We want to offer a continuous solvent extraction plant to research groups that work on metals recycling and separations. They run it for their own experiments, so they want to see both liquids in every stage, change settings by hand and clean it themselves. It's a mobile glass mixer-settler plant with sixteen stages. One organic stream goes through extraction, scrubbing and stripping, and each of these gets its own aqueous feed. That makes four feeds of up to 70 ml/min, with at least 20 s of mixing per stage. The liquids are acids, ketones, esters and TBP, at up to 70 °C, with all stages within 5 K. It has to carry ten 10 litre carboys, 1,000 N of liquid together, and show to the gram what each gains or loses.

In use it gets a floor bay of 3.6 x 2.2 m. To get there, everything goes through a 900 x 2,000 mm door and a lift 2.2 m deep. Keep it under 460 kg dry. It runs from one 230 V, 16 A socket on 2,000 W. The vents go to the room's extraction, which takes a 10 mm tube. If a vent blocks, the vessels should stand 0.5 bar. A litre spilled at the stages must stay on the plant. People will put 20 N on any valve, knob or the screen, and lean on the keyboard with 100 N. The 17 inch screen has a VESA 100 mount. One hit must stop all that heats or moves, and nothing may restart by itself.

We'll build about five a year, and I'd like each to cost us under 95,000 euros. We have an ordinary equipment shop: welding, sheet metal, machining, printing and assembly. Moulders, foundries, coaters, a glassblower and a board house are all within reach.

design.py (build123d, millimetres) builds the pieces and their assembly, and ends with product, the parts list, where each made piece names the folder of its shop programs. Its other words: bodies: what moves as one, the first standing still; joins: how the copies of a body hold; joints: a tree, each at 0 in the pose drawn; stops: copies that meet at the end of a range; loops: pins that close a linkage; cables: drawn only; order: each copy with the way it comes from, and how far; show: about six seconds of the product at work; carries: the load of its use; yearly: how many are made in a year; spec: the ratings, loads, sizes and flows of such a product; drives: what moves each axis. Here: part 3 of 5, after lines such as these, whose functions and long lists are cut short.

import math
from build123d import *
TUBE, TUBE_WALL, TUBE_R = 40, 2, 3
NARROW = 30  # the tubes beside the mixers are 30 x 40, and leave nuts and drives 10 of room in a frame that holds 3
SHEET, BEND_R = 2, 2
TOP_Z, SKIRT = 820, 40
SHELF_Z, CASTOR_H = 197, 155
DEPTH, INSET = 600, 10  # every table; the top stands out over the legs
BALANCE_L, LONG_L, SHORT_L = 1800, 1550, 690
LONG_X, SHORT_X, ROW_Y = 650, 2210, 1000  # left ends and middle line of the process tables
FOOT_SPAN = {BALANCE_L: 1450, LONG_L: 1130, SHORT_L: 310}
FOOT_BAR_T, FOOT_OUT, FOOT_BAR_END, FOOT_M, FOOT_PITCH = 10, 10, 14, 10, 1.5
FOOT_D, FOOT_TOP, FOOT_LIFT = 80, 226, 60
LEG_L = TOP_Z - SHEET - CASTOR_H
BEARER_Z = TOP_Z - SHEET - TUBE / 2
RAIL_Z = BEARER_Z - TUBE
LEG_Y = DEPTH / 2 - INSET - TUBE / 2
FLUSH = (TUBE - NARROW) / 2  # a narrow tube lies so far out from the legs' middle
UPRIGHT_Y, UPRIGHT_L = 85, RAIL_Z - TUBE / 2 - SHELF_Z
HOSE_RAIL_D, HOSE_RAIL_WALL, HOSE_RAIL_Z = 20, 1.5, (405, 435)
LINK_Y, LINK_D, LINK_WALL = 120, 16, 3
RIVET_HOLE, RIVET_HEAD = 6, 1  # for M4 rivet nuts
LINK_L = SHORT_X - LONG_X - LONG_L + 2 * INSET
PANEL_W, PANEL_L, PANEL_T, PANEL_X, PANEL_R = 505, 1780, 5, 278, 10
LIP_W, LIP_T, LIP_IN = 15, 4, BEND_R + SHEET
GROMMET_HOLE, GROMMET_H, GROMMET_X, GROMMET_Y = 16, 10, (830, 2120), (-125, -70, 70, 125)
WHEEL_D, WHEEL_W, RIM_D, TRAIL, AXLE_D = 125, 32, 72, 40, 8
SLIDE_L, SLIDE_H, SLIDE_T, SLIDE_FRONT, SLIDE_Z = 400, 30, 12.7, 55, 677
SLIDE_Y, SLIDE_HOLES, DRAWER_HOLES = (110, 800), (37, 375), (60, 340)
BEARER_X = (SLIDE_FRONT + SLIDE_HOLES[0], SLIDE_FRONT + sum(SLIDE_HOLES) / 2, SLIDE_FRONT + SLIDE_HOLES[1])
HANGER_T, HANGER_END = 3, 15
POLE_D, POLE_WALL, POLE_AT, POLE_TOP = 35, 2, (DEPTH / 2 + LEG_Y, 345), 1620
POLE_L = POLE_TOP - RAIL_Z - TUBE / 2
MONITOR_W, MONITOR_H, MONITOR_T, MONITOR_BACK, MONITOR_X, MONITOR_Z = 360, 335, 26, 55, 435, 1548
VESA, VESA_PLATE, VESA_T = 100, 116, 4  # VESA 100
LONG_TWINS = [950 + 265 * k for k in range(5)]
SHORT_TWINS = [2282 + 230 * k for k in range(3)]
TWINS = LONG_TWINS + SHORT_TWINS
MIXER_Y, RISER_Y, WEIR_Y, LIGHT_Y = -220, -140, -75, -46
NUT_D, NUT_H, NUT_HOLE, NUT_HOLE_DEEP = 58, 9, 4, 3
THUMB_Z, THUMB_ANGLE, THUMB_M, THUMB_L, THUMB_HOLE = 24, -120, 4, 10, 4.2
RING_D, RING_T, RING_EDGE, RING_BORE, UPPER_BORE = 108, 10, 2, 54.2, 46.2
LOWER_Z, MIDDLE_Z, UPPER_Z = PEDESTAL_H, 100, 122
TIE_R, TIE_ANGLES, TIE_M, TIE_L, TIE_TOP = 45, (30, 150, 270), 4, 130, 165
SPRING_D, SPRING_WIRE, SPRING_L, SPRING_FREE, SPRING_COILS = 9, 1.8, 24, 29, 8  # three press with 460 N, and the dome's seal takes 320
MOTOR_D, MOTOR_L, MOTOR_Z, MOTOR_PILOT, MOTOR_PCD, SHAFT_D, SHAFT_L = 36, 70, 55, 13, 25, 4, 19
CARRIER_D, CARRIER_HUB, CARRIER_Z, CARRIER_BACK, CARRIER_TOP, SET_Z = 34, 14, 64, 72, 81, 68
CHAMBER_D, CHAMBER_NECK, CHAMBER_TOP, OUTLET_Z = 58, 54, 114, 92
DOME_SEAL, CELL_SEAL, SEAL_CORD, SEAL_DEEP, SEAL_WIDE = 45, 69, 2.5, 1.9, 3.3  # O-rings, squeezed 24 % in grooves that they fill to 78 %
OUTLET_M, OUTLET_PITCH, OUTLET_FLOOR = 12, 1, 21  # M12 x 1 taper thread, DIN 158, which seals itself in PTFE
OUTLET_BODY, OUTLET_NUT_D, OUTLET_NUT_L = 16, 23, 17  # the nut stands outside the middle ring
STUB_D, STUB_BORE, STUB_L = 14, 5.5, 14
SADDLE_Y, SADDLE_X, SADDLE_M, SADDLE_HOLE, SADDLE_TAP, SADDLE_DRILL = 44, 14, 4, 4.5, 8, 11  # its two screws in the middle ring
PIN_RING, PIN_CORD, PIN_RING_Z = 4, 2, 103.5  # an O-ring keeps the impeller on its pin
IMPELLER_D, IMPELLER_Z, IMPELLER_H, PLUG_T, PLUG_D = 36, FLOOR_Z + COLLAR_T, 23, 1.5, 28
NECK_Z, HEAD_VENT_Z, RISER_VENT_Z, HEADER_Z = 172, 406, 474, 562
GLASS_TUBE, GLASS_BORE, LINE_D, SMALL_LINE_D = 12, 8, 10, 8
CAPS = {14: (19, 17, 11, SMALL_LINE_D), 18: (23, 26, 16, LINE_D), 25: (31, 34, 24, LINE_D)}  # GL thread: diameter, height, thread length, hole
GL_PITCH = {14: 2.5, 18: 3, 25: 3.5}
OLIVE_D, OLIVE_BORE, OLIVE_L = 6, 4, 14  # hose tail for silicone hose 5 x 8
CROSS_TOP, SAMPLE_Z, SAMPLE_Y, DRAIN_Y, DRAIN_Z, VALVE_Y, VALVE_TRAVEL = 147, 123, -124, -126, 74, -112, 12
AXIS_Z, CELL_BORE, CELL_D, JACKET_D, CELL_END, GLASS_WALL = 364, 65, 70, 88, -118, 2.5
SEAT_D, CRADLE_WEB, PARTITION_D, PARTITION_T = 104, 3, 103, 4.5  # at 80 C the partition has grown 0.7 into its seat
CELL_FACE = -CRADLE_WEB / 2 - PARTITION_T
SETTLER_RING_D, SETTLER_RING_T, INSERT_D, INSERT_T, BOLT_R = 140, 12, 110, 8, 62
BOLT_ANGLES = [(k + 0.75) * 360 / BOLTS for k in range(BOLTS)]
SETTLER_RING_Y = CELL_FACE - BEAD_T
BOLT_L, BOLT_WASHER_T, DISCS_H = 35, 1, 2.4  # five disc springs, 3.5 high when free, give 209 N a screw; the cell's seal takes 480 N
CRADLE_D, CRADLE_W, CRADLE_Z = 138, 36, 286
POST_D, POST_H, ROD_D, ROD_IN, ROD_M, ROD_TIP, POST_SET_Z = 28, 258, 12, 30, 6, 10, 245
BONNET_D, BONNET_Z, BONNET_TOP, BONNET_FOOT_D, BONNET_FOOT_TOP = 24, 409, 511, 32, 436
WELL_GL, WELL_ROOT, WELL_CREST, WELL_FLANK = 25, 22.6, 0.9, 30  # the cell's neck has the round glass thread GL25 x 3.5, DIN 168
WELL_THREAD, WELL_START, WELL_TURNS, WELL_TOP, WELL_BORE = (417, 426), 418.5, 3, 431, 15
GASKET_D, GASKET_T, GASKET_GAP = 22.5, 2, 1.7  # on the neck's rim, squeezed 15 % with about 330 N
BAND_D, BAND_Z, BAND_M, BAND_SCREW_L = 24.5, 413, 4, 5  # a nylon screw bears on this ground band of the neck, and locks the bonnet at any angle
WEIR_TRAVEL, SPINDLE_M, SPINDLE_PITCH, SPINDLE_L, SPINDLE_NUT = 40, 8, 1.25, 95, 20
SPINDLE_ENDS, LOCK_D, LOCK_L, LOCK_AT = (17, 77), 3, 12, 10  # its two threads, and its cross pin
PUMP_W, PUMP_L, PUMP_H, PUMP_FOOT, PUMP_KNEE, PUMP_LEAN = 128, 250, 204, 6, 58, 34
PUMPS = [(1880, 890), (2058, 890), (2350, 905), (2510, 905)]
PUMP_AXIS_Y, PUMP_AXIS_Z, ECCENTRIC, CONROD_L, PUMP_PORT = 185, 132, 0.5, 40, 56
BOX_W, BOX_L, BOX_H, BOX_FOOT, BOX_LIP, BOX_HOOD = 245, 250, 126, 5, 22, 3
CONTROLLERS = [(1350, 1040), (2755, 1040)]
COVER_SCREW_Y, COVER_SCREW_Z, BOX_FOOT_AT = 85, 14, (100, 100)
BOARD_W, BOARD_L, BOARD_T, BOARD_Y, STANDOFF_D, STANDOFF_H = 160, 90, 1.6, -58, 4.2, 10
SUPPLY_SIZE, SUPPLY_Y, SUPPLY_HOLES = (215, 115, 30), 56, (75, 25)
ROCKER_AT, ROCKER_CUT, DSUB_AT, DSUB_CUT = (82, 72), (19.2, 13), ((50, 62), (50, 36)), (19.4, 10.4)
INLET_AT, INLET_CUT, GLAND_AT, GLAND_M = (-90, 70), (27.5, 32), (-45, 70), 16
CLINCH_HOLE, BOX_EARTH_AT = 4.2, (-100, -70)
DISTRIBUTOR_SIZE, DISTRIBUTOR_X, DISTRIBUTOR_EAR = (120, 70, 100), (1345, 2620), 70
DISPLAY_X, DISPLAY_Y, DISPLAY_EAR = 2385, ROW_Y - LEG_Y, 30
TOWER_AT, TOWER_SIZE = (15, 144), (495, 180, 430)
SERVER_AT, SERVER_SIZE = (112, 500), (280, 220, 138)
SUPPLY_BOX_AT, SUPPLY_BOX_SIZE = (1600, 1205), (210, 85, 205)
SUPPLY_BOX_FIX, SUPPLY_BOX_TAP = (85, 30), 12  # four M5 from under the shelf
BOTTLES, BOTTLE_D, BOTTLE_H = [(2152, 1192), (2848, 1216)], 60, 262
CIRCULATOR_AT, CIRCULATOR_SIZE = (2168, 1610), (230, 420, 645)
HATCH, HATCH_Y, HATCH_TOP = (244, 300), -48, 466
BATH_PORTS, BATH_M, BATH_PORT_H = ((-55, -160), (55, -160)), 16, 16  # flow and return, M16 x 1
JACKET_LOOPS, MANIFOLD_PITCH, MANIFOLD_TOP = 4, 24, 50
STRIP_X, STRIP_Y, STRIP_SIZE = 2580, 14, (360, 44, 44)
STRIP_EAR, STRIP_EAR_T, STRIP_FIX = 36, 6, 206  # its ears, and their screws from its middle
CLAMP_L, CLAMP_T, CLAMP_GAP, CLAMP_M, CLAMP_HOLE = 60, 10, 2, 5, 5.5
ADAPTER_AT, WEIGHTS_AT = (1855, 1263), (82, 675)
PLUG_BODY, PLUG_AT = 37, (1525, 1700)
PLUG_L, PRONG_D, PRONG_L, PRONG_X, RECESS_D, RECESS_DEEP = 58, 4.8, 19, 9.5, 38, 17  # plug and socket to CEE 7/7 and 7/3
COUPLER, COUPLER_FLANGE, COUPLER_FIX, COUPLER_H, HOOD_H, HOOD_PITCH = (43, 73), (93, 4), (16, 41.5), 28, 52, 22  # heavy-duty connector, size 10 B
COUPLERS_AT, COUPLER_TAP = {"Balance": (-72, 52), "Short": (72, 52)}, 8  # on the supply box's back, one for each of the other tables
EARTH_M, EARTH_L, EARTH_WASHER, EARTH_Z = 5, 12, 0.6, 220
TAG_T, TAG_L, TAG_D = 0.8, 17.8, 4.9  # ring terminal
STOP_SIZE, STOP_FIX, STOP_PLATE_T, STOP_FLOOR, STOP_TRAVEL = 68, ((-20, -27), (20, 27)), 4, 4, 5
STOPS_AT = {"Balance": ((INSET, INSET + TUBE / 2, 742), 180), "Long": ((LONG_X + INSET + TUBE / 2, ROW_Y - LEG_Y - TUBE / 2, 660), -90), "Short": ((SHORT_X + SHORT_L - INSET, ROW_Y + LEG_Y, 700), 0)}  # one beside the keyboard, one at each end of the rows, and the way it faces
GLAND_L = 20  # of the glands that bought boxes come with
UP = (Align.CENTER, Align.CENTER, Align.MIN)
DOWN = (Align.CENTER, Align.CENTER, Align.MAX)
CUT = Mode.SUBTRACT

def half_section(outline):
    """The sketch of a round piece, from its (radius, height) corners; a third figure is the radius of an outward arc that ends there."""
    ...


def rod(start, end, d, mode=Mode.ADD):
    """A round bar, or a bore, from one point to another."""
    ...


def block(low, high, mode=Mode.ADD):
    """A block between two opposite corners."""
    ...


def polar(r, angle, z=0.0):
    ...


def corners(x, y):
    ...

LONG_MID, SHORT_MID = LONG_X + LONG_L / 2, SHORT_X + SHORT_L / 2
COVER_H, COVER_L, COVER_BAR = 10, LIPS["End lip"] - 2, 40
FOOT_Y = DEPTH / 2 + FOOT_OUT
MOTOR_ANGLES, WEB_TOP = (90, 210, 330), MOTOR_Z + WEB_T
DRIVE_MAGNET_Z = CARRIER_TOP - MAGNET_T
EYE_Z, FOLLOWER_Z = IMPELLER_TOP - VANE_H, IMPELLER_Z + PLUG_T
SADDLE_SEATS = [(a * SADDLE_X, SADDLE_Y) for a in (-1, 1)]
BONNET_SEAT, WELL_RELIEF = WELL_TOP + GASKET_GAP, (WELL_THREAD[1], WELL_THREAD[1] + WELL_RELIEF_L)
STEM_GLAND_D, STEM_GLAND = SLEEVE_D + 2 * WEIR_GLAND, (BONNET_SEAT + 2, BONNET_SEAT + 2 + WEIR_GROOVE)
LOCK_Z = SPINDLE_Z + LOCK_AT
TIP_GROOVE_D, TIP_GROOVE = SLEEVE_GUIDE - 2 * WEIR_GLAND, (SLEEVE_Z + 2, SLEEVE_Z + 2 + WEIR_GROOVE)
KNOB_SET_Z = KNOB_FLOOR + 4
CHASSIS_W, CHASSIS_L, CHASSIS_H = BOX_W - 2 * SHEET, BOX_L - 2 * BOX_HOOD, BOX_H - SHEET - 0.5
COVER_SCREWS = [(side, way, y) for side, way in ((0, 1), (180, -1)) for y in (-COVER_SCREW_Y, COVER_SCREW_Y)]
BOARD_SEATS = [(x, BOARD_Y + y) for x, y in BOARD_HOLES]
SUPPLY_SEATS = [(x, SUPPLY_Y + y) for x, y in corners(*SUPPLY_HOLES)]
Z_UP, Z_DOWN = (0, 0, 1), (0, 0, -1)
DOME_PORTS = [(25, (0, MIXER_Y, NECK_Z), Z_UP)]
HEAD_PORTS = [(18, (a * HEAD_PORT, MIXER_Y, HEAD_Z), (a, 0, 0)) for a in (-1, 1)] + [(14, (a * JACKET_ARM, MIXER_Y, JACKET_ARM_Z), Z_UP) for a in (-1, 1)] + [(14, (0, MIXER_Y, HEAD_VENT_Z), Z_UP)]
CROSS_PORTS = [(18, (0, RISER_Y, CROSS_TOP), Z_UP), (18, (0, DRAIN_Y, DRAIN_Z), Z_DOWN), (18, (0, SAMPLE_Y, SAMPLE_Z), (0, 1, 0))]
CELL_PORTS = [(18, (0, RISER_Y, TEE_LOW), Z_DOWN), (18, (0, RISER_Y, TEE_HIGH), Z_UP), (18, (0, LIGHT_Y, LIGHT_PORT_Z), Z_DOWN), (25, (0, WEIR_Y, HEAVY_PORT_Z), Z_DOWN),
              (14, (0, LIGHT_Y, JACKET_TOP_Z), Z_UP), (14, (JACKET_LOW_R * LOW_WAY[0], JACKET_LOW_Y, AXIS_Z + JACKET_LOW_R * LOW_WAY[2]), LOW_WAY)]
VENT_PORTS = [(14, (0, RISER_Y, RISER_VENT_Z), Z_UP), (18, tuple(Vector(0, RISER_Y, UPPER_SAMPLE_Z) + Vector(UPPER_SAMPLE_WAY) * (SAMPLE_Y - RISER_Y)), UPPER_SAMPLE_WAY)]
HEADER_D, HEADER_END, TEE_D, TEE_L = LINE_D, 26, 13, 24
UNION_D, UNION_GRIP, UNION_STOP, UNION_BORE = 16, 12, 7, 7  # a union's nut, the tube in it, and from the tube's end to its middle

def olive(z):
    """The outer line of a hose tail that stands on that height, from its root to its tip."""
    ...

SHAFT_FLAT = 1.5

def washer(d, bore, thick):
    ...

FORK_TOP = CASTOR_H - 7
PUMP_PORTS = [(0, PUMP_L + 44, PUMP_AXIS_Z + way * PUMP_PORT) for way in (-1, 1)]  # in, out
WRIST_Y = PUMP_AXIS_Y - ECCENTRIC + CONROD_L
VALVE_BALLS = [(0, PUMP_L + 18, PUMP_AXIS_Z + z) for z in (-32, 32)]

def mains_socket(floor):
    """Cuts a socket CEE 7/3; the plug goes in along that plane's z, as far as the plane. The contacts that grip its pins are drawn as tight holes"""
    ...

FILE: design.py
def make_earth_washer():
    """Its teeth are left out"""
    return washer(2 * EARTH_M, EARTH_M + 0.3, EARTH_WASHER)


def make_earth_ring():
    with BuildPart() as ring:
        add(washer(9.5, EARTH_M + 0.3, TAG_T))
        block((3.5, -1.7, 0), (8, 1.7, TAG_T))
        rod((7.3, 0, 2), (TAG_L, 0, 2), TAG_D)
    return ring.part


def make_earth_stud():
    with BuildPart() as stud:
        Cylinder(EARTH_M, 1, align=UP)
        Cylinder(EARTH_M / 2, EARTH_L, align=UP)
    return stud.part


def make_computer():
    length, width, height = TOWER_SIZE
    with BuildPart() as tower:
        block((0, -width / 2, 0), (length, width / 2, height))
        fillet(tower.edges().filter_by(Axis.Z).group_by(Axis.X)[0], 6)
        for z in (232, 278, 324, 370):  # drive bays
            block((0, -74, z), (1.5, 74, z + 43), CUT)
        block((0, -36, 196), (1.5, 66, 222), CUT)
        for y in (-18, 0, 24, 46):  # front sockets
            block((0, y, 205), (6, y + 12, 211), CUT)
        block((0, -62, 30), (4, 62, 160), CUT)  # air intake, with its slanting ribs
        with BuildSketch(Plane.YZ.offset(2)):
            with Locations((0, 95)):
                with GridLocations(1, 14, 1, 17):
                    Rectangle(400, 4, rotation=-45)
                Rectangle(124, 130, mode=Mode.INTERSECT)
        extrude(amount=2)
        block((0.5, -68, 344), (1.5, 68, 362))  # the optical drive's tray, and its key
        block((0, -68, 328), (1.5, -52, 334))
        for z in (186, 208):
            rod((0, -60, z), (2, -60, z), 16, CUT)
        block((30, -width / 2, height - 20), (length, 1 - width / 2, height - 18), CUT)  # seams of the side panel
        block((28, -width / 2, 0), (30, 1 - width / 2, height), CUT)
    return tower.part


def make_serial_server():
    length, width, height = SERVER_SIZE
    with BuildPart() as server:
        block((0, -width / 2, 0), (length, width / 2, height))
        chamfer(server.edges().filter_by(Axis.Y), 4)
        block((-3, width / 2, 0), (length + 3, width / 2 + 3, height + 22))
        block((0, 12 - width / 2, 6), (1, width / 2 - 4, height - 10), CUT)  # the end panel lies in a frame, under four screws
        for y, z in corners(width / 2 - 16, height / 2 - 16):
            rod((-0.5, y + 4, height / 2 - 2 + z), (1, y + 4, height / 2 - 2 + z), 6)
        with Locations((length / 2, -width / 2, height / 2)):
            with GridLocations(20, 1, 13, 1):
                Box(8, 4, height - 24, mode=CUT)
    return server.part


def plain_case(length, width, height, edge, seam):
    with BuildPart() as case:
        Box(length, width, height, align=UP)
        fillet(case.edges().filter_by(Axis.Z), edge)
        with BuildSketch(Plane.XY.offset(seam)):
            Rectangle(length + 2, width + 2)
            RectangleRounded(length - 2, width - 2, edge, mode=CUT)
        extrude(amount=1, mode=CUT)
    return case.part


def make_weight_case():
    return plain_case(54, 100, 72, 3, 58)


def make_bus_adapter():
    return plain_case(150, 50, 88, 8, 20)


SUPPLY_REAR, SUPPLY_SIDE = SUPPLY_BOX_SIZE[1] / 2, SUPPLY_BOX_SIZE[0] / 2
SUPPLY_GLANDS = {  # where each lead of the long table leaves the box, and which way
    "mains": ((0, SUPPLY_REAR, 40), (0, 1, 0)), "earth": ((-SUPPLY_SIDE, 25, 12), (-1, 0, 0)),
    "stop": ((-SUPPLY_SIDE, 0, 12), (-1, 0, 0)), "loop 0": ((0, -SUPPLY_REAR, 12), (0, -1, 0)), "loop 1": ((SUPPLY_SIDE, 25, 12), (1, 0, 0))}
COUPLER_SEATS = {table: Plane((x, SUPPLY_REAR, z), x_dir=(-1, 0, 0), z_dir=(0, 1, 0)) for table, (x, z) in COUPLERS_AT.items()}
BATH_SOCKET = Plane((SUPPLY_SIDE + 3, 0, 130), x_dir=(0, 1, 0), z_dir=(-1, 0, 0))  # for the circulator


def make_supply_box():
    length, width, height = SUPPLY_BOX_SIZE
    with BuildPart() as box:
        add(plain_case(length, width, height, 4, height - 12))
        rod((-50, width / 2, 130), (-50, width / 2 + 22, 130), 44)  # main switch
        block((10, width / 2, 105), (82, width / 2 + 10, 155))  # breakers
        rod((46, width / 2, 174), (46, width / 2 + 12, 174), 28)  # reset button
        for x, y in corners(*SUPPLY_BOX_FIX):
            rod((x, y, 0), (x, y, SUPPLY_BOX_TAP), 5, CUT)
        for at, way in SUPPLY_GLANDS.values():
            rod(at, Vector(at) + Vector(way) * GLAND_L, 18)
        for seat in COUPLER_SEATS.values():
            with Locations(seat):
                with Locations(*corners(*COUPLER_FIX)):
                    Cylinder(4 / 2, COUPLER_TAP, align=DOWN, mode=CUT)
        with Locations(BATH_SOCKET):
            with Locations((0, 0, -RECESS_DEEP)):
                Box(50, 50, RECESS_DEEP + 4, align=UP)
        mains_socket(BATH_SOCKET)
    return box.part


STRIP_SOCKETS = [Plane((48 * k, STRIP_Y + STRIP_SIZE[1] / 2, RECESS_DEEP - STRIP_SIZE[2] / 2), x_dir=(1, 0, 0)) for k in range(-3, 4)]

def make_socket_strip():
    """Its ears are screwed to two clamps on the hose rails, with the origin between the rails. The sockets look down, under a sloping hood."""
    length, width, height = STRIP_SIZE
    with BuildPart() as strip:
        block((-length / 2, STRIP_Y, -height / 2), (length / 2, STRIP_Y + width, height / 2))
        block((-length / 2 - STRIP_EAR, STRIP_Y, -height / 2), (length / 2 + STRIP_EAR, STRIP_Y + STRIP_EAR_T, height / 2))
        for x in (-STRIP_FIX, STRIP_FIX):
            rod((x, STRIP_Y, 0), (x, STRIP_Y + STRIP_EAR_T, 0), CLAMP_HOLE, CUT)
        with BuildSketch(Plane.YZ):
            Polygon((STRIP_Y, height / 2), (STRIP_Y + width + 4, height / 2), (STRIP_Y + width + 4, height / 2 - 6), (STRIP_Y + width + 6, height / 2 - 6), (STRIP_Y + width + 6, height / 2 + 2), (STRIP_Y, height / 2 + 12), align=None)
        extrude(amount=length / 2 + 4, both=True)
        for floor in STRIP_SOCKETS:
            mains_socket(floor)
    return strip.part


def make_circulator():
    length, width, height = CIRCULATOR_SIZE
    with BuildPart() as circulator:
        Box(length, width, height, align=UP)
        fillet(circulator.edges().filter_by(Axis.Z), 6)
        with Locations(Plane((-20, -width / 2, 385), x_dir=(1, 0, 0), z_dir=(0, -1, 0))):
            with GridLocations(18, 22, 9, 8):
                Box(12, 16, 12, mode=CUT)
        with BuildSketch(Plane.YZ.offset(-length / 2)):  # the seam round the side's hatch
            with Locations((HATCH_Y, HATCH_TOP - HATCH[1] / 2)):
                Rectangle(*HATCH)
                Rectangle(HATCH[0] - 4, HATCH[1] - 4, mode=CUT)
        extrude(amount=1, mode=CUT)
        for way in (-1, 1):  # screws of the hatch, and of the grille
            rod((-length / 2 - 1.5, HATCH_Y + way * 92, HATCH_TOP - 10), (-length / 2, HATCH_Y + way * 92, HATCH_TOP - 10), 7)
            for z in (366, 472):
                rod((way * 105, -width / 2 - 1.5, z), (way * 105, -width / 2, z), 6)
        for x, y in BATH_PORTS:
            rod((x, y, height), (x, y, height + BATH_PORT_H), BATH_M)
    return circulator.part


MANIFOLD_TAILS = [MANIFOLD_PITCH * (k - (JACKET_LOOPS - 1) / 2) for k in range(JACKET_LOOPS)]


def make_jacket_manifold():
    """Stands on a port of the circulator, with a cock and a hose tail for each loop. The cocks are drawn open, and in one with it"""
    reach, axis = MANIFOLD_PITCH * JACKET_LOOPS / 2, BATH_PORT_H + 12
    with BuildPart() as manifold:
        rod((0, 0, 4), (0, 0, axis), BATH_M + 6)
        block((-reach, -12, axis - 8), (reach, 12, MANIFOLD_TOP))
        for x in MANIFOLD_TAILS:
            with Locations((x, 0)):
                add(revolve(half_section([(0, MANIFOLD_TOP), *olive(MANIFOLD_TOP), (0, MANIFOLD_TOP + OLIVE_L)]), Axis.Z, mode=Mode.PRIVATE))
            block((x - 3, 12, MANIFOLD_TOP - 18), (x + 3, 22, MANIFOLD_TOP))
            rod((x, 0, axis), (x, 0, MANIFOLD_TOP + OLIVE_L), OLIVE_BORE, CUT)
        rod((0, 0, 0), (0, 0, BATH_PORT_H), BATH_M, CUT)
        rod((0, 0, 0), (0, 0, axis), 9, CUT)
        rod((4 - reach, 0, axis), (reach - 4, 0, axis), 10, CUT)
    return manifold.part


def make_buffer_bottle():
    r = BOTTLE_D / 2
    with BuildPart() as bottle:
        revolve(half_section([(0, 0), (r, 0), (r, 190), (16, 215), (16, BOTTLE_H - 26), (22.5, BOTTLE_H - 24), (22.5, BOTTLE_H - 3), (14, BOTTLE_H - 3), (14, 214), (r - 2, 189), (r - 2, 3), (0, 3)]), Axis.Z)
    return bottle.part


BOTTLE_PORTS = [polar(8, angle) for angle in (90, 210, 330)]


def make_bottle_cap():
    """Each port seals on its hose, so that the bottle stays shut under the carboys' head; the ferrules are left out"""
    with BuildPart() as cap:
        rod((0, 0, BOTTLE_H - 24), (0, 0, BOTTLE_H), 54)
        chamfer(cap.edges().sort_by(Axis.Z)[-1], 2)
        rod((0, 0, BOTTLE_H - 24), (0, 0, BOTTLE_H - 3), 45, CUT)
        with Locations(*[(x, y, BOTTLE_H) for x, y, _ in BOTTLE_PORTS]):
            Hole(SMALL_LINE_D / 2)
    return cap.part


SCREEN_W, SCREEN_H, SCREEN_UP = 332, 288, 6


def make_monitor():
    """The origin is the middle of its face, which looks to -x."""
    with BuildPart() as monitor:
        Box(MONITOR_T, MONITOR_W, MONITOR_H, align=(Align.MIN, Align.CENTER, Align.CENTER))
        fillet(monitor.edges().filter_by(Axis.X), 5)
        for x, width, height in ((MONITOR_T, MONITOR_W - 16, MONITOR_H - 36), (MONITOR_BACK, MONITOR_W - 50, MONITOR_H - 130)):
            with BuildSketch(Plane.YZ.offset(x)):
                with Locations((0, 12)):
                    RectangleRounded(width, height, 10)
        loft()
        with Locations((0, 0, SCREEN_UP)):
            Box(8, SCREEN_W, SCREEN_H, mode=CUT)
        with BuildSketch(Plane.YZ.offset(12)):  # the seam between bezel and back
            Rectangle(MONITOR_W + 2, MONITOR_H + 2)
            RectangleRounded(MONITOR_W - 2, MONITOR_H - 2, 4, mode=CUT)
        extrude(amount=1, mode=CUT)
        with Locations((0, 0, 11 - MONITOR_H / 2)):  # the crease along its chin
            Box(2, MONITOR_W, 1, mode=CUT)
        for y, z in corners(VESA / 2, VESA / 2):
            rod((MONITOR_BACK - 10, y, z), (MONITOR_BACK, y, z), 4, CUT)
        for y in range(-32, 33, 16):  # keys
            rod((10, y, -MONITOR_H / 2 - 2), (10, y, -MONITOR_H / 2), 8)
    return monitor.part


def make_monitor_screen():
    with BuildPart() as screen:
        with Locations((3, 0, SCREEN_UP)):
            Box(2, SCREEN_W, SCREEN_H)
    return screen.part


def make_pole_plug():
    """Its ribs are left out"""
    with BuildPart() as plug:
        Cylinder(POLE_D / 2, 3, align=UP)
        Cylinder(POLE_D / 2 - POLE_WALL + 0.04, 14, align=DOWN)
    return plug.part


def make_keyboard():
    """The origin is under the middle of its near edge."""
    tilt, pitch = 4, 19
    deck = Plane((0, 0, 10), x_dir=(math.cos(math.radians(tilt)), 0, math.sin(math.radians(tilt))), z_dir=(-math.sin(math.radians(tilt)), 0, math.cos(math.radians(tilt))))
    with BuildPart() as keyboard:
        with BuildSketch():
            with Locations((98, 0)):
                RectangleRounded(196, 460, 14)
        extrude(amount=30)
        split(bisect_by=deck, keep=Keep.BOTTOM)
        with Locations(deck):
            for y, columns in ((72, 15), (-108, 3), (-184, 4)):
                with Locations((100, y, -1)):
                    with GridLocations(pitch, pitch, 6, columns):
                        Box(15, 15, 7, align=UP)
    return keyboard.part


def make_mouse():
    with BuildPart() as mouse:
        for z, x, length, width in ((0, 0, 57, 31), (12, 0, 58, 32), (26, -5, 44, 25), (35, -10, 22, 13), (37, -11, 8, 5)):
            with BuildSketch(Plane.XY.offset(z)):
                with Locations((x, 0)):
                    Ellipse(length, width)
        loft()
    return mouse.part


# Where every copy stands, what holds it, and the order in which it is put there

PLACES, JOINS, BODIES, JOINTS, STOPS, LOOPS, DRIVES, ORDER = {}, [], {"frame": []}, [], [], [], [], []
X_WAY, Y_WAY = (1, 0, 0), (0, 1, 0)


def put(piece, at):
    """Places one more copy, and gives its name."""
    PLACES.setdefault(piece, []).append(at)
    return f"{piece}-{len(PLACES[piece])}"


def each(piece, frames, *spots):
    return [put(piece, frame * spot) for frame in frames for spot in spots or [Location()]]


def facing(at, way, x_dir=None):
    return Location(Plane(at, x_dir=x_dir, z_dir=way))


def point(frame, *at):
    return tuple(round(v, 2) for v in (frame * Pos(*at)).position)


def heading(frame, way):
    return tuple(round(v, 4) for v in (frame * Pos(*way)).position - frame.position)


def shifted(at, x=0.0, y=0.0, z=0.0):
    return (at[0] + x, at[1] + y, at[2] + z)


def step(names, way=Z_UP, travel=100):
    return {"put": list(names), "from": list(way), "travel": travel}


def fit(names, way=Z_UP, travel=100):
    ORDER.append(step(names, way, travel))
    return names


def lead_in(names, *moves):
    """Fits copies that can't come straight in; the moves lead from their place outward."""
    ORDER.append({"put": list(names), "path": [list(move) for move in moves]})
    return names


def join(kind, ones, others):
    """Joins each of the first copies to its own one of the others, which may be fewer."""
    JOINS.extend([one, others[k * len(others) // len(ones)], kind] for k, one in enumerate(ones))


def joint(name, kind, on, moved, at, axis, **words):
    BODIES[name] = list(moved)
    JOINTS.append({"name": name, "type": kind, "on": on, "moves": name, "at": at, "axis": axis, **words})


def build_aside(name, steps, way=Z_UP, travel=100):
    ORDER.extend([{"group": name, "steps": steps}, step(["@" + name], way, travel)])


def earth_point(stud, at, on_piece):
    """The steps that weld a stud to a face, and put a toothed washer, the wire's ring and a nut on it; the wire leaves along x."""
    names = [put(piece, at * Pos(0, 0, z)) for piece, z in ((stud, 0), ("Earth washer", 1), ("Earth ring", 1 + EARTH_WASHER), ("Earth nut", 1 + EARTH_WASHER + TAG_T))]
    join("weld", names[:1], [on_piece])
    return [step([name], heading(at, Z_UP), 15) for name in names]


# The three tables. Rails: front, rear, left end, right end. Castors: the way each one trails, and whether it has a brake.
TABLES = {
    "Balance": (BALANCE_L, Pos(DEPTH / 2, BALANCE_L / 2) * Rot(0, 0, 90), ("Balance rail", "Balance rail", "End rail", "End rail"), ((75, False), (-65, True), (90, False), (100, True))),
    "Long": (LONG_L, Pos(LONG_MID, ROW_Y), ("Long rail", "Long rear rail", "End rail", "Link rail"), ((20, True), (-20, False), (160, True), (190, False))),
    "Short": (SHORT_L, Pos(SHORT_MID, ROW_Y), ("Short front rail", "Short rear rail", "Link rail", "End rail"), ((105, True), (0, False), (-15, True), (200, False))),
}
STANDING, ACROSS = Rot(0, -90, 0), Rot(0, 0, 90)
SHELVES, TOPS, RAILS, BEARERS, HOSE_RAILS, CASTORS, FEET, STOP_FRAMES = {}, {}, {}, {}, {}, [], [], []
for table, (length, frame, rails, castors) in TABLES.items():
    leg_x = length / 2 - INSET - TUBE / 2
    SHELVES[table] = fit([put(f"{table} shelf", frame * Pos(0, 0, SHELF_Z))])
    legs = fit([put("Leg", frame * Pos(x, y, CASTOR_H + LEG_L / 2) * STANDING) for x, y in corners(leg_x, LEG_Y)], travel=700)
    spots = [Pos(0, a * LEG_Y, RAIL_Z) for a in (-1, 1)] + [Pos(a * (leg_x + FLUSH * (rail == "Link rail")), 0, RAIL_Z) * ACROSS for a, rail in zip((-1, 1), rails[2:])]
    RAILS[table] = [fit([put(rail, frame * spot)])[0] for rail, spot in zip(rails, spots)]
    join("weld", legs, SHELVES[table])  # the frames are TIG welded, then passivated and brushed
    for rail, ends in zip(RAILS[table], ((0, 2), (1, 3), (0, 1), (2, 3))):
        join("weld", [legs[k] for k in ends], [rail])
    if table != "Balance":
        HOSE_RAILS[table] = fit(each(f"{table} hose rail", [frame], *(Pos(0, LEG_Y, z) for z in HOSE_RAIL_Z)), Y_WAY)
        for leg in legs[1::2]:
            join("weld", HOSE_RAILS[table], [leg])
        end, rail = (1, RAILS[table][3]) if table == "Long" else (-1, RAILS[table][2])
        join("weld", lead_in(each("Link bush", [frame], *(Pos(end * (leg_x + FLUSH), a * LINK_Y, RAIL_Z) for a in (-1, 1))), (-2 * TUBE * end, 0, 0), (0, 0, 100)), [rail])
    lines = [DEPTH / 2 - x for x in BEARER_X] if table == "Balance" else [0]
    BEARERS[table] = fit(each(f"{table} bearer", [frame], *(Pos(0, y, BEARER_Z) for y in lines)))
    for rail in RAILS[table][2:]:
        join("weld", BEARERS[table], [rail])
    if table != "Balance":
        join("weld", fit([put("Frame bush", Pos(x, ROW_Y, BEARER_Z) * STANDING) for x in {"Long": LONG_TWINS, "Short": SHORT_TWINS}[table]]), BEARERS[table])
    else:
        HANGERS = lead_in([put("Hanger", facing((x, y, SLIDE_Z), (0, -1, 0), X_WAY)) for x in BEARER_X[::2] for y in (SLIDE_Y[0], SLIDE_Y[1] + HANGER_T)], (0, 0, -60), (-DEPTH, 0, 0))
        join("weld", HANGERS, BEARERS[table][::2])
        upright = fit([put("Upright", Pos(POLE_AT[0], UPRIGHT_Y, SHELF_Z + UPRIGHT_L / 2) * STANDING)], X_WAY)
        pole = fit([put("Monitor pole", Pos(*POLE_AT, POLE_TOP - POLE_L / 2) * STANDING)])
        join("weld", upright + pole, RAILS[table][:1])
        join("weld", upright, SHELVES[table])
    edges = []
    if table == "Long":  # a second tube on each long rail carries the top beside the mixers, its vent looking inward
        edges = fit(each("Edge tube", [frame], *(Rot(0, 0, turn) * Pos(0, -LEG_Y - FLUSH, BEARER_Z) for turn in (0, 180))))
        join("weld", edges, RAILS[table][:2])
    TOPS[table] = fit([put(f"{table} top", frame * Pos(0, 0, TOP_Z))], travel=850)
    join("weld", legs + BEARERS[table] + edges, TOPS[table])
    if table != "Balance":
        lip_in, lip_z = LIP_IN + LIP_W / 2, TOP_Z + LIP_T / 2
        join("weld", fit(each(f"{table} lip", [frame], *(Pos(0, a * (DEPTH / 2 - lip_in), lip_z) for a in (-1, 1)))), TOPS[table])
        join("weld", fit(each("End lip", [frame], *(Pos(a * (length / 2 - lip_in), 0, lip_z) * ACROSS for a in (-1, 1)))), TOPS[table])
    at, angle = STOPS_AT[table]
    STOP_FRAMES.append(facing(at, polar(1, angle), polar(1, angle + 90)) * Pos(0, 0, STOP_PLATE_T))
    join("weld", fit([put("Stop plate", STOP_FRAMES[-1] * Pos(0, 0, -STOP_PLATE_T))], heading(STOP_FRAMES[-1], Z_UP)), [legs[{"Balance": 1, "Long": 0, "Short": 3}[table]]])
    if table != "Short":
        stiffener = fit([put(rails[0], frame * Pos(0, 0, SHELF_Z - SHEET - TUBE / 2))], Z_DOWN)
        join("weld", stiffener, SHELVES[table])
    bars = fit(each("Foot bar", [frame], *(Pos(a * FOOT_SPAN[length] / 2, 0, CASTOR_H - FOOT_BAR_T) for a in (-1, 1))), Z_DOWN)
    join("weld", bars, SHELVES[table])
    CASTORS += [(frame * Pos(x, y) * Rot(0, 0, angle), brake, leg, frame * Pos(x, y)) for (x, y), (angle, brake), leg in zip(corners(leg_x, LEG_Y), castors, legs)]
    FEET += [(frame * Pos(x, y), bars[k // 2]) for k, (x, y) in enumerate(corners(FOOT_SPAN[length] / 2, FOOT_Y))]

EARTHS = []
for k, way in ((2, X_WAY), (5, Y_WAY), (9, Y_WAY)):  # a rear leg of each table
    _, _, leg, square = CASTORS[k]
    EARTHS.append(facing(Vector(point(square, 0, 0, EARTH_Z)) + Vector(way) * TUBE / 2, way, Z_UP))
    ORDER += earth_point("Earth stud", EARTHS[-1], leg)
join("press", fit([put("Leg insert", square) for *_, square in CASTORS], Z_DOWN, 40), [leg for _, _, leg, _ in CASTORS])
# Each castor swivels all round. Where the two process tables meet, a pair would touch, so the tables are unplugged and rolled one at a time
for k, (frame, brake, leg, _) in enumerate(CASTORS, 1):
    axle = frame * facing((TRAIL, 0, WHEEL_D / 2), Y_WAY)
    head, fork, *wheel = fit([put("Castor head", frame), put("Brake fork" if brake else "Castor fork", frame), put("Castor rim", axle), put("Castor tyre", axle)], Z_DOWN, 30)
    joint(f"castor {k}", "hinge", "frame", [fork], point(frame, 0, 0, FORK_TOP), Z_UP, slack=True)
    joint(f"wheel {k}", "hinge", f"castor {k}", wheel, point(axle), heading(frame, Y_WAY))
FOOT_TURN = FOOT_LIFT / FOOT_PITCH * 360  # up, for rolling. A foot also goes 60 down and lifts its table, but the range ends at the floor
for k, (frame, bar) in enumerate(FEET, 1):
    foot, nut, at = put("Levelling foot", frame), put("Foot nut", frame * Pos(0, 0, CASTOR_H - FOOT_BAR_T - 8.4)), point(frame, 0, 0, CASTOR_H)
    build_aside(f"foot {k}", [step([foot]), step([nut])], Z_DOWN, 90)
    joint(f"foot {k}", "screw", "frame", [foot], at, Z_UP, pitch=FOOT_PITCH, range=[0, FOOT_TURN], after={f"lock nut {k}": -FOOT_TURN}, holds_by=[nut, bar])
    joint(f"lock nut {k}", "screw", f"foot {k}", [nut], at, Z_UP, pitch=FOOT_PITCH, range=[-FOOT_TURN, 0])

links = [Pos(LONG_X + LONG_L - INSET, ROW_Y + a * LINK_Y, RAIL_Z) for a in (-1, 1)]
fit(each("Link spacer", links, Pos(LINK_L / 2, 0, 0)), Z_DOWN, 40)
OUT_BELOW = ((0, 0, -150), (0, -DEPTH, 0))  # down past the rails, and out at the front
lead_in(each("Link bolt", links, facing((-NARROW, 0, 0), (-1, 0, 0))), (-115, 0, 0), *OUT_BELOW)
lead_in(each("Link nut", links, facing((LINK_L + NARROW, 0, 0), X_WAY)), (25, 0, 0), *OUT_BELOW)
join("rests", fit([put("Gap cover", Pos((LONG_X + LONG_L + SHORT_X + SHEET - COVER_BAR) / 2, ROW_Y, TOP_Z + COVER_H))]), TOPS["Long"])
fit([put("Grommet", Pos(x, ROW_Y + y, TOP_Z)) for x in GROMMET_X for y in GROMMET_Y], travel=10)

# The stages, in the order in which the light phase passes them: along the front row, and back along the rear one
CENTRES = [Pos(x, ROW_Y, TOP_Z) for x in TWINS]
STAGES = CENTRES + [centre * Rot(0, 0, 180) for centre in reversed(CENTRES)]
MIXERS = [stage * Pos(0, MIXER_Y) for stage in STAGES]
ROWS = len(CENTRES)
LIGHT_IN, HEAVY_IN, LIGHT_OUT, HEAVY_OUT = HEAD_PORTS[0], HEAD_PORTS[1], CELL_PORTS[2], CELL_PORTS[3]
SECTION_ENDS = (5, 11, 16)  # extraction, scrubbing, stripping: each has its own heavy phase
FEEDS = [(1, LIGHT_IN)] + [(k, HEAVY_IN) for k in SECTION_ENDS]  # stage and port; these and the outlets take the thinner hose
OUTLETS = [(k + 1, HEAVY_OUT) for k in (0, *SECTION_ENDS[:-1])] + [(len(STAGES), LIGHT_OUT)]


def fit_rows(names, way, travel):
    """Fits the front row's copies from that way, and the rear row's from the opposite one."""
    half = len(names) // 2
    fit(names[:half], way, travel)
    fit(names[half:], (-way[0], -way[1], way[2]), travel)
    return names


def fit_caps(port, kind=None):
    size, at, way = port
    kind = kind or {14: "Small", 18: "Medium", 25: "Large"}[size]
    names = [put(f"{kind} reducing cap" if (k, port) in FEEDS + OUTLETS else f"{kind} cap", stage * facing(at, way)) for k, stage in enumerate(STAGES, 1)]
    return (fit if abs(way[2]) == 1 else fit_rows)(names, way, CAPS[size][2] + 1)


def round_about(r, angles, z, turn=Location()):
    return [Rot(0, 0, angle) * Pos(r, 0, z) * turn for angle in angles]


fit(each("Pedestal flange", MIXERS))  # flanges and posts are bedded in sealant, which is left out
fit(each("Pedestal", MIXERS))
for row in (MIXERS[:ROWS], MIXERS[ROWS:]):
    lead_in(each("Pedestal nut", row, Pos(0, 0, -SHEET - NUT_H)), (0, 0, -14), shifted(heading(row[0], (0, 15, 0)), x=15), *OUT_BELOW)
fit(each("Clamp ring", MIXERS, Pos(0, 0, LOWER_Z)))
fit(each("Drive housing", MIXERS))
for k, mixer in enumerate(MIXERS, 1):
    sleeve, motor, rotor, carrier = (put(piece, mixer) for piece in ("Motor sleeve", "Mixer motor", "Mixer rotor", "Magnet carrier"))
    screws = each("Motor screw", [mixer], *round_about(MOTOR_PCD / 2, MOTOR_ANGLES, WEB_TOP))  # these and the carrier's are set with thread locker, which no join names
    grub = put("Carrier screw", mixer * facing((0, SHAFT_FLAT + 5, SET_Z), Y_WAY))
    magnet = put("Drive magnet", mixer * Pos(0, 0, DRIVE_MAGNET_Z))
    ORDER.append({"group": f"drive {k}", "steps": [step([sleeve]), step([motor, rotor], Z_DOWN, 120), step(screws, travel=40), step([carrier], travel=30), step([grub], heading(mixer, Y_WAY), 30), step([magnet], travel=20)]})
    lead_in([f"@drive {k}"], (0, 0, -170), (0, -DEPTH, 0))
    impeller, bush, follower = put("Impeller", mixer), put("Impeller bush", mixer), put("Impeller magnet", mixer * Pos(0, 0, FOLLOWER_Z))
    carbon = put("Carbon bearing", mixer * Pos(0, 0, IMPELLER_Z))
    JOINS += [[magnet, carrier, "glue"], [bush, impeller, "press"], [follower, bush, "press"], [carbon, bush, "press"]]  # barb and peg hold when the PTFE has crept
    joint(f"mixer {k}", "hinge", "frame", [rotor, carrier, grub, magnet], point(mixer, 0, 0, MOTOR_Z), Z_UP)
    # The drive magnet carries the impeller round at 1:1, over a gap of 7 and through the chamber's closed floor. It slips at 0.14 N m; stirring takes 0.038.
    joint(f"impeller {k}", "hinge", "frame", [impeller, bush, follower, carbon], point(mixer, 0, 0, FOLLOWER_Z), Z_UP)
    DRIVES.append({"joint": f"mixer {k}", "by": [motor, rotor], "rated": 0.08, "peak": 0.1, "speed": 9000})  # 1:1; at 1500 rpm the impeller lifts 400 at most, and the settler lies 150 over the head
fit_rows(each("Thumb screw", MIXERS, facing(polar(MOTOR_D / 2 + THUMB_L, THUMB_ANGLE, THUMB_Z), polar(1, THUMB_ANGLE))), polar(1, THUMB_ANGLE), 15)  # pins housing and sleeve, and bears on the motor
chambers = fit(each("Mixing chamber", MIXERS))
join("press", fit(each("Bearing pin", MIXERS)), chambers)
for k in range(1, len(MIXERS) + 1):
    build_aside(f"turbine {k}", [step([f"Impeller bush-{k}"]), step([f"Carbon bearing-{k}"], Z_DOWN, 10), step([f"Impeller magnet-{k}"], travel=20), step([f"Impeller-{k}"], travel=20)])
fit(each("Pin ring", MIXERS, Pos(0, 0, PIN_RING_Z)), travel=15)
outlet_nuts = fit_rows(each("Outlet nut", MIXERS, facing((0, OUTLET_FLOOR, OUTLET_Z), Y_WAY)), Y_WAY, 10)
fit(each("Middle ring", MIXERS, Pos(0, 0, MIDDLE_Z)))
lead_in(each("Outlet saddle", MIXERS, facing((0, SADDLE_Y, MIDDLE_Z), (0, -1, 0), X_WAY)), (0, 0, -OUTLET_BODY - 2), (RING_D - 20, 0, 0), (0, 0, 150))
fit(each("Saddle screw", MIXERS, *(Pos(x, y, MIDDLE_Z + RING_T) for x, y in SADDLE_SEATS)), travel=20)
fit(each("Tie rod", MIXERS, *round_about(TIE_R, TIE_ANGLES, TIE_TOP)), travel=135)
for angle in TIE_ANGLES:
    for row in (MIXERS[:ROWS], MIXERS[ROWS:]):
        lead_in(each("Wing nut", row, *round_about(TIE_R, [angle], LOWER_Z, Rot(180, 0, 0))), (0, 0, -12), heading(row[0], polar(30, angle)), (0, 0, 200))
fit(each("Dome seal", MIXERS, Pos(0, 0, CHAMBER_TOP - SEAL_DEEP / 2)))
fit(each("Mixer dome", STAGES))
fit(each("Clamp ring", MIXERS, Pos(0, 0, UPPER_Z)))
fit(each("Flange spring", MIXERS, *round_about(TIE_R, TIE_ANGLES, UPPER_Z + RING_T)), travel=40)
fit(each("Spring nut", MIXERS, *round_about(TIE_R, TIE_ANGLES, UPPER_Z + RING_T + SPRING_L)), travel=15)
DRAIN_TURN = VALVE_TRAVEL / 4 * 360
crosses, plugs = each("Drain cross", STAGES), each("Drain plug", STAGES)
for k, (stage, cross, plug) in enumerate(zip(STAGES, crosses, plugs), 1):
    fit([cross, plug], heading(stage, Y_WAY), STUB_L + 6)
    joint(f"drain {k}", "screw", "frame", [plug], point(stage, 0, VALVE_Y, OUTLET_Z), heading(stage, Y_WAY), pitch=4, range=[0, DRAIN_TURN], comes_out=True)
join("press", crosses, outlet_nuts)
riser_caps = fit_caps(CROSS_PORTS[0])
fit_caps(CROSS_PORTS[1])
fit_caps(CROSS_PORTS[2], "Septum")
risers = fit(each("Riser", STAGES), travel=30)
join("press", risers, riser_caps)

fit(each("Post", CENTRES))
lead_in(each("Post washer", CENTRES, Pos(0, 0, -SHEET - TUBE - 1.6)), *OUT_BELOW)
lead_in(each("Post screw", CENTRES, facing((0, 0, -SHEET - TUBE - 1.6), Z_DOWN)), *OUT_BELOW)
UPRIGHT_DISC = facing((0, 0, AXIS_Z), (0, -1, 0), X_WAY)
for k, centre in enumerate(CENTRES, 1):  # the stud is driven into the rod first, and set with thread locker at both ends, which no join names
    build_aside(f"cradle {k}", [step([put("Cradle rod", centre)]), step([put("Cradle stud", centre * Pos(0, 0, CRADLE_Z + ROD_TIP))], travel=15), step([put("Cradle", centre * UPRIGHT_DISC)], travel=15)], travel=30)
fit(each("Post set screw", CENTRES, facing(((ROD_D - 0.05) / 2 + 8, 0, POST_SET_Z), X_WAY)), X_WAY, 15)
fit_rows(each("Partition", STAGES, UPRIGHT_DISC * Pos(0, 0, CRADLE_WEB / 2)), (0, -1, 0), 10)
fit_rows(each("Cell seal", STAGES, UPRIGHT_DISC * Pos(0, 0, -CELL_FACE - SEAL_DEEP / 2)), (0, -1, 0), 10)
FLANGE_FACE = facing((0, SETTLER_RING_Y, AXIS_Z), (0, -1, 0), X_WAY)
for k, stage in enumerate(STAGES, 1):  # each cell is lowered onto its riser
    cell, ring, back = put("Settler cell", stage), put("Settler ring", stage * FLANGE_FACE), heading(stage, (0, -1, 0))
    halves, tee_cap = each("Flange insert", [stage * FLANGE_FACE], Rot(0, 0, 90), Rot(0, 0, -90)), put("Medium cap", stage * facing(*CELL_PORTS[0][1:]))
    aside = {"aside": {ring: [(INSERT_T + 0.5) * v for v in back]}}
    build_aside(f"cell {k}", [step([cell]), step([ring], heading(stage, Y_WAY), 30), step(halves[:1], heading(stage, (-1, 0, 0)), 60) | aside, step(halves[1:], heading(stage, X_WAY), 60) | aside,
                              step([tee_cap], Z_DOWN, CAPS[18][2] + 1)], travel=200)
    join("press", [risers[k - 1]], [tee_cap])
for piece, z, travel in (("Flange washer", 0, 5), ("Flange discs", BOLT_WASHER_T, 5), ("Flange screw", BOLT_WASHER_T + DISCS_H, BOLT_L + 2)):
    fit_rows(each(piece, [stage * FLANGE_FACE for stage in STAGES], *round_about(BOLT_R, BOLT_ANGLES, SETTLER_RING_T + z)), (0, -1, 0), travel)
JACKET_PORTS = CELL_PORTS[4:] + HEAD_PORTS[2:4]
cell_caps = [fit_caps(port, "Hose" if port in JACKET_PORTS else None) for port in CELL_PORTS[1:]]
join("press", fit(each("Vent riser", STAGES), travel=30), cell_caps[0])
riser_vents = fit_caps(VENT_PORTS[0])
fit_caps(VENT_PORTS[1], "Septum")
WEIR_TURN = WEIR_TRAVEL / 2 / SPINDLE_PITCH * 360
for k, stage in enumerate(STAGES, 1):  # each overflow goes in whole; lifted out, it lets the cell run empty
    well = stage * Pos(0, WEIR_Y)
    sleeve, spindle, bonnet, knob = (put(piece, well) for piece in ("Weir sleeve", "Weir spindle", "Bonnet", "Overflow knob"))
    lock = put("Lock pin", well * facing((-LOCK_L / 2, 0, LOCK_Z), X_WAY))
    tip_seal, stem_seal = put("Tip seal", well * Pos(0, 0, sum(TIP_GROOVE) / 2)), put("Stem seal", well * Pos(0, 0, sum(STEM_GLAND) / 2))
    gasket = put("Rim gasket", well * Pos(0, 0, (WELL_TOP + BONNET_SEAT - GASKET_T) / 2))
    grub = put("Knob screw", well * facing((0, SPINDLE_M / 2 + 12, KNOB_SET_Z), Y_WAY))
    ORDER.append({"group": f"bonnet {k}", "steps": [step([bonnet]), step([stem_seal], Z_DOWN, 32), step([gasket], Z_DOWN, 28)]})
    ORDER.append({"group": f"weir {k}", "steps": [step([sleeve]), step([tip_seal], Z_DOWN, 8), step([spindle], travel=25), step([lock], X_WAY, 15), step([f"@bonnet {k}"], travel=145),
                                                  step([knob], travel=65), step([grub], heading(well, Y_WAY), 16)]})
    ORDER.append({"put": [f"@weir {k}"], "path": [[0, 0, (WELL_TURNS + 1) * GL_PITCH[WELL_GL]], [0, 0, 126]], "lead": GL_PITCH[WELL_GL], "at": point(well)})
    fit([put("Bonnet screw", well * facing((BAND_D / 2 + BAND_SCREW_L, 0, BAND_Z), X_WAY))], heading(well, X_WAY), 8)
    join("press", [lock], [spindle])
    joint(f"overflow {k}", "screw", "frame", [sleeve, tip_seal, spindle, lock, knob, grub], point(well, 0, 0, BONNET_TOP), Z_UP, pitch=SPINDLE_PITCH, range=[-WEIR_TURN, WEIR_TURN], holds_by=[stem_seal, sleeve])
    STOPS += [{"joint": f"overflow {k}", "at": -WEIR_TURN, "between": [knob, bonnet]}, {"joint": f"overflow {k}", "at": WEIR_TURN, "between": [sleeve, bonnet]}]
neck_caps = fit_caps(DOME_PORTS[0])
join("press", fit(each("Inlet head", STAGES), travel=110), neck_caps)
head_vents = [fit_caps(port, "Hose" if port in JACKET_PORTS else None) for port in HEAD_PORTS][-1]
for table, twins in (("Long", LONG_TWINS), ("Short", SHORT_TWINS)):
    for turn in (0, 180):
        line = fit([put(f"{table} vent line", Pos(sum(twins) / len(twins), ROW_Y, TOP_Z) * Rot(0, 0, turn))], travel=20)
        for k in (TWINS.index(x) for x in twins):
            k = 2 * ROWS - 1 - k if turn else k
            join("press", [head_vents[k], riser_vents[k]], line)

join("press", fit([put("Vent plug", facing((LONG_TWINS[0] - HEADER_END, ROW_Y + MIXER_Y, TOP_Z + HEADER_Z), (-1, 0, 0)))], (-1, 0, 0), 15), ["Long vent line-1"])


def vent_fitting(piece, table, end, side):
    """Puts a union or elbow on the left (-1) or right (1) end of the front (-1) or rear (1) vent line, and gives the point where the next tube stops in it."""
    twins = {"Long": LONG_TWINS, "Short": SHORT_TWINS}[table]
    middle = (twins[-(end > 0)] + end * (HEADER_END + UNION_STOP), ROW_Y - side * MIXER_Y, TOP_Z + HEADER_Z)
    at = facing(middle, (0, 0, -side), (end, 0, 0))
    join("press", fit([put(piece, at)], (end, 0, 0), UNION_GRIP + 3), [f"{table} vent line-{1 + (side > 0)}"])
    return point(at, 0, UNION_STOP, 0) if piece == "Vent elbow" else point(at, UNION_STOP, 0, 0)


VENT_LINKS = [[vent_fitting("Vent union", "Long", 1, side), vent_fitting("Vent union", "Short", -1, side)] for side in (-1, 1)] + [[vent_fitting("Vent elbow", "Short", 1, side) for side in (-1, 1)]]
VENT_TAIL = vent_fitting("Vent union", "Long", -1, 1)

# Under the process tops
BOX_EARTHS = (facing((*BOX_EARTH_AT, SHEET), Z_UP, Y_WAY), facing((*BOX_EARTH_AT, BOX_H - SHEET), Z_DOWN, Y_WAY))  # on the chassis, under the cover
OVER_FEET = (0, 0, FOOT_TOP - SHELF_Z + 2)
STRIP = Pos(STRIP_X, ROW_Y + LEG_Y, sum(HOSE_RAIL_Z) / 2)
STRIP_EARS = [STRIP * Pos(a * STRIP_FIX, 0, 0) for a in (-1, 1)]
FROM_INSIDE = ((0, 0, 100), (0, 100, 0))
clamps = fit(each("Rail clamp", STRIP_EARS, facing((0, 0, 0), (-1, 0, 0), Z_UP)), Y_WAY)
clamps += lead_in(each("Clamp cap", STRIP_EARS, facing((0, 0, 0), X_WAY, Z_UP)), (0, -20, 0), *FROM_INSIDE)
lead_in(each("Strip screw", STRIP_EARS, facing((0, -STRIP_Y, 0), (0, -1, 0))), (0, -50, 0), *FROM_INSIDE)
for rail in HOSE_RAILS["Short"]:
    join("clamp", clamps, [rail])
strip = fit([put("Socket strip", STRIP)], Y_WAY)
for piece, y in (("Strip washer", 0), ("Strip nut", 1)):
    fit(each(piece, STRIP_EARS, facing((0, STRIP_Y + STRIP_EAR_T + y, 0), Y_WAY)), Y_WAY)
for (x, y), table in zip(BOTTLES, ("Long", "Short")):
    join("rests", lead_in([put("Buffer bottle", Pos(x, y, SHELF_Z))], OVER_FEET, (-150, 0, 0), (0, -DEPTH, 0)), SHELVES[table])
BOXES = [Pos(x, y, SHELF_Z + BOX_FOOT) for x, y in CONTROLLERS]
for k, (box, table) in enumerate(zip(BOXES, ("Long", "Short")), 1):
    chassis, cover = put("Controller chassis", box), put("Controller cover", box * Pos(0, 0, BOX_H))
    clinch_nuts = [put("Clinch nut", box * facing((way * (CHASSIS_W / 2 - SHEET), y, COVER_SCREW_Z), (-way, 0, 0))) for _, way, y in COVER_SCREWS]
    standoffs, feet = each("Standoff", [box], *(Pos(x, y) for x, y in BOARD_SEATS)), each("Rubber foot", [box], *(Pos(x, y) for x, y in corners(*BOX_FOOT_AT)))
    front = [put(piece, box * facing((x, -CHASSIS_L / 2, z), (0, -1, 0), X_WAY)) for piece, (x, z) in (("Mains switch", ROCKER_AT), *zip(("Loop socket", "Serial socket"), DSUB_AT))]
    inlet, gland = (put(piece, box * facing((x, CHASSIS_L / 2, z), Y_WAY, X_WAY)) for piece, (x, z) in (("Mains inlet", INLET_AT), ("Cable gland", GLAND_AT)))
    cover_screws = [put("Cover screw", box * facing((way * BOX_W / 2, y, COVER_SCREW_Z), (way, 0, 0))) for _, way, y in COVER_SCREWS]
    ORDER.append({"group": f"cover {k}", "steps": [step([cover]), *earth_point("Box earth stud", box * BOX_EARTHS[1], cover)]})
    build_aside(f"controller {k}", [
        step([chassis]), step(standoffs, Z_DOWN, 15), step(clinch_nuts[:2], (-1, 0, 0), 10), step(clinch_nuts[2:], X_WAY, 10),
        *earth_point("Box earth stud", box * BOX_EARTHS[0], chassis), step(feet, Z_DOWN, 10),
        step([put("Power supply", box * Pos(0, SUPPLY_Y, SHEET))], travel=130),
        step(each("Supply screw", [box], *(facing((x, y, 0), Z_DOWN) for x, y in SUPPLY_SEATS)), Z_DOWN, 10),
        step([put("Controller board", box * Pos(0, BOARD_Y, SHEET + STANDOFF_H))], travel=120),
        step(each("Board screw", [box], *(Pos(x, y, SHEET + STANDOFF_H + BOARD_T) for x, y in BOARD_SEATS)), travel=120),
        step(front, (0, -1, 0), 25), step([inlet, gland], Y_WAY, 30),
        step([put("Gland nut", box * facing((GLAND_AT[0], CHASSIS_L / 2 - SHEET, GLAND_AT[1]), (0, -1, 0)))], (0, -1, 0), 12),
        step([f"@cover {k}"], travel=130), step(cover_screws[:2], X_WAY, 10), step(cover_screws[2:], (-1, 0, 0), 10)], X_WAY if table == "Short" else (0, -1, 0), 480)
    join("press", standoffs + clinch_nuts, [chassis])
    join("glue", feet, [chassis])
    join("snap", front + [inlet], [chassis])
    join("rests", feet, SHELVES[table])
PUMP_FRAMES = [Pos(x, y, SHELF_Z) for x, y in PUMPS]
for k, (pump, table) in enumerate(zip(PUMP_FRAMES, ("Long", "Long", "Short", "Short")), 1):
    unit = [put(f"Pump {piece}", pump) for piece in ("case", "motor", "eccentric", "rod", "plunger", "diaphragm", "head", "bezel", "rear bezel", "keypad", "display", "switch", "handle")]
    case, motor, eccentric, conrod, plunger, _, _, *trim = unit
    ORDER.append({"group": f"pump {k}", "steps": [step(unit + each("Valve ball", [pump], *(Pos(*at) for at in VALVE_BALLS))), step(each("Medium reducing cap", [pump], *(facing(at, Y_WAY) for at in PUMP_PORTS)), Y_WAY, 18)]})
    lead_in([f"@pump {k}"], OVER_FEET, (0, -DEPTH, 0))
    join("glue", trim, [case])  # the keypad is stuck on; the rest comes clipped or screwed to the case
    join("rests", [case], SHELVES[table])
    joint(f"pump {k}", "hinge", "frame", [eccentric], point(pump, 0, PUMP_AXIS_Y, PUMP_AXIS_Z), X_WAY)
    joint(f"pump rod {k}", "hinge", f"pump {k}", [conrod], point(pump, 0, PUMP_AXIS_Y - ECCENTRIC, PUMP_AXIS_Z), X_WAY)
    joint(f"plunger {k}", "slide", "frame", [plunger], point(pump, 0, PUMP_L - 6, PUMP_AXIS_Z), Y_WAY, range=[0, 2 * ECCENTRIC])
    LOOPS.append({"between": [f"pump rod {k}", f"plunger {k}"], "at": point(pump, 0, WRIST_Y, PUMP_AXIS_Z), "axis": X_WAY})
    DRIVES.append({"joint": f"pump {k}", "by": [motor, eccentric], "rated": 0.4, "peak": 0.55, "speed": 780})  # 0.6 ml a turn, 80 ml/min
SUPPLY_BOX = Pos(*SUPPLY_BOX_AT, SHELF_Z)
supply_box = lead_in([put("Supply box", SUPPLY_BOX)], OVER_FEET, (0, -DEPTH, 0))
fit(each("Shelf screw", [Pos(*SUPPLY_BOX_AT, SHELF_Z - SHEET)], *(facing((x, y, 0), Z_DOWN) for x, y in corners(*SUPPLY_BOX_FIX))), Z_DOWN, 15)
COUPLERS = {table: SUPPLY_BOX * Location(seat) for table, seat in COUPLER_SEATS.items()}
for coupler in COUPLERS.values():
    fit([put("Table socket", coupler), put("Table plug", coupler)], Y_WAY)
fit(each("Socket screw", COUPLERS.values(), *(Pos(x, y, COUPLER_FLANGE[1]) for x, y in corners(*COUPLER_FIX))), Y_WAY)
BATH_PLUG, STRIP_PLUGS = SUPPLY_BOX * Location(BATH_SOCKET) * Pos(0, 0, -PLUG_L), [STRIP * Location(floor) * Pos(0, 0, -PLUG_L) for floor in STRIP_SOCKETS]
join("press", lead_in([put("Mains plug", BATH_PLUG)], (PRONG_L + RECESS_DEEP + 2, 0, 0), (0, 200, 0)), supply_box)
join("press", lead_in(each("Mains plug", STRIP_PLUGS), (0, 0, -PRONG_L - RECESS_DEEP - 2), (0, 100, 0)), strip)
for piece, at, table, way in (("Bus adapter", ADAPTER_AT, "Long", Y_WAY),
                              ("Serial server", SERVER_AT, "Balance", (-1, 0, 0)), ("Weight case", WEIGHTS_AT, "Balance", (-1, 0, 0)), ("Computer", TOWER_AT, "Balance", (-1, 0, 0))):
    join("rests", lead_in([put(piece, Pos(*at, SHELF_Z))], OVER_FEET, [DEPTH * v for v in way]), SHELVES[table])
fit([put("Bottle cap", Pos(x, y, SHELF_Z)) for x, y in BOTTLES], travel=30)
DISTRIBUTORS = [Pos(x, ROW_Y + LEG_Y, RAIL_Z - TUBE / 2 - RIVET_HEAD) for x in DISTRIBUTOR_X]
DISPLAY = Pos(DISPLAY_X, DISPLAY_Y, RAIL_Z - TUBE / 2 - RIVET_HEAD)
for frame, ear, rail in ((DISTRIBUTORS[0], DISTRIBUTOR_EAR, RAILS["Long"][1]), (DISTRIBUTORS[1], DISTRIBUTOR_EAR, RAILS["Short"][1]), (DISPLAY, DISPLAY_EAR, RAILS["Short"][0])):
    join("crimp", fit(each("Rivet nut", [frame], *(facing((a * ear, 0, RIVET_HEAD), Z_DOWN) for a in (-1, 1))), Z_DOWN, 15), [rail])
fit(each("Distributor", DISTRIBUTORS), Y_WAY)
fit(each("Box screw", DISTRIBUTORS, *(facing((a * DISTRIBUTOR_EAR, 0, -3), Z_DOWN) for a in (-1, 1))), Z_DOWN, 20)
fit([put(f"Display {piece}", DISPLAY) for piece in ("unit", "window", "knob")], (0, -1, 0), 150)
fit(each("Box screw", [DISPLAY], *(facing((a * DISPLAY_EAR, 0, -2), Z_DOWN) for a in (-1, 1))), Z_DOWN, 20)
for name, station in zip(("stop button", "second stop button", "third stop button"), STOP_FRAMES):
    stop = fit([put("Stop station", station), put("Stop button", station)], heading(station, Z_UP))
    fit(each("Stop screw", [station], *(Pos(x, y, STOP_FLOOR) for x, y in STOP_FIX)), heading(station, Z_UP), 60)
    joint(name, "slide", "frame", stop[1:], point(station, 0, 0, 56), heading(station, Z_DOWN), range=[0, STOP_TRAVEL], holds_by=stop)
    STOPS += [{"joint": name, "at": end, "between": stop} for end in (0, STOP_TRAVEL)]
CIRCULATOR = Pos(*CIRCULATOR_AT, BOX_FOOT)
circulator, feet = [put("Circulator", CIRCULATOR)], each("Rubber foot", [CIRCULATOR], *(Pos(x, y) for x, y in corners(CIRCULATOR_SIZE[0] / 2 - 20, CIRCULATOR_SIZE[1] / 2 - 20)))
MANIFOLDS = [CIRCULATOR * Pos(x, y, CIRCULATOR_SIZE[2]) for x, y in BATH_PORTS]
build_aside("circulator", [step(circulator), step(feet, Z_DOWN, 10), step(each("Jacket manifold", MANIFOLDS), travel=20)], Y_WAY)
join("glue", feet, circulator)

MAINS_PLUG = facing((*PLUG_AT, PLUG_BODY / 2), Y_WAY, X_WAY)
fit([put("Mains plug", MAINS_PLUG)])

# On and under the balance table
join("rests", fit([put("White panel", Pos(PANEL_X, BALANCE_L / 2, TOP_Z) * ACROSS)]), TOPS["Balance"])
CARBOYS = []
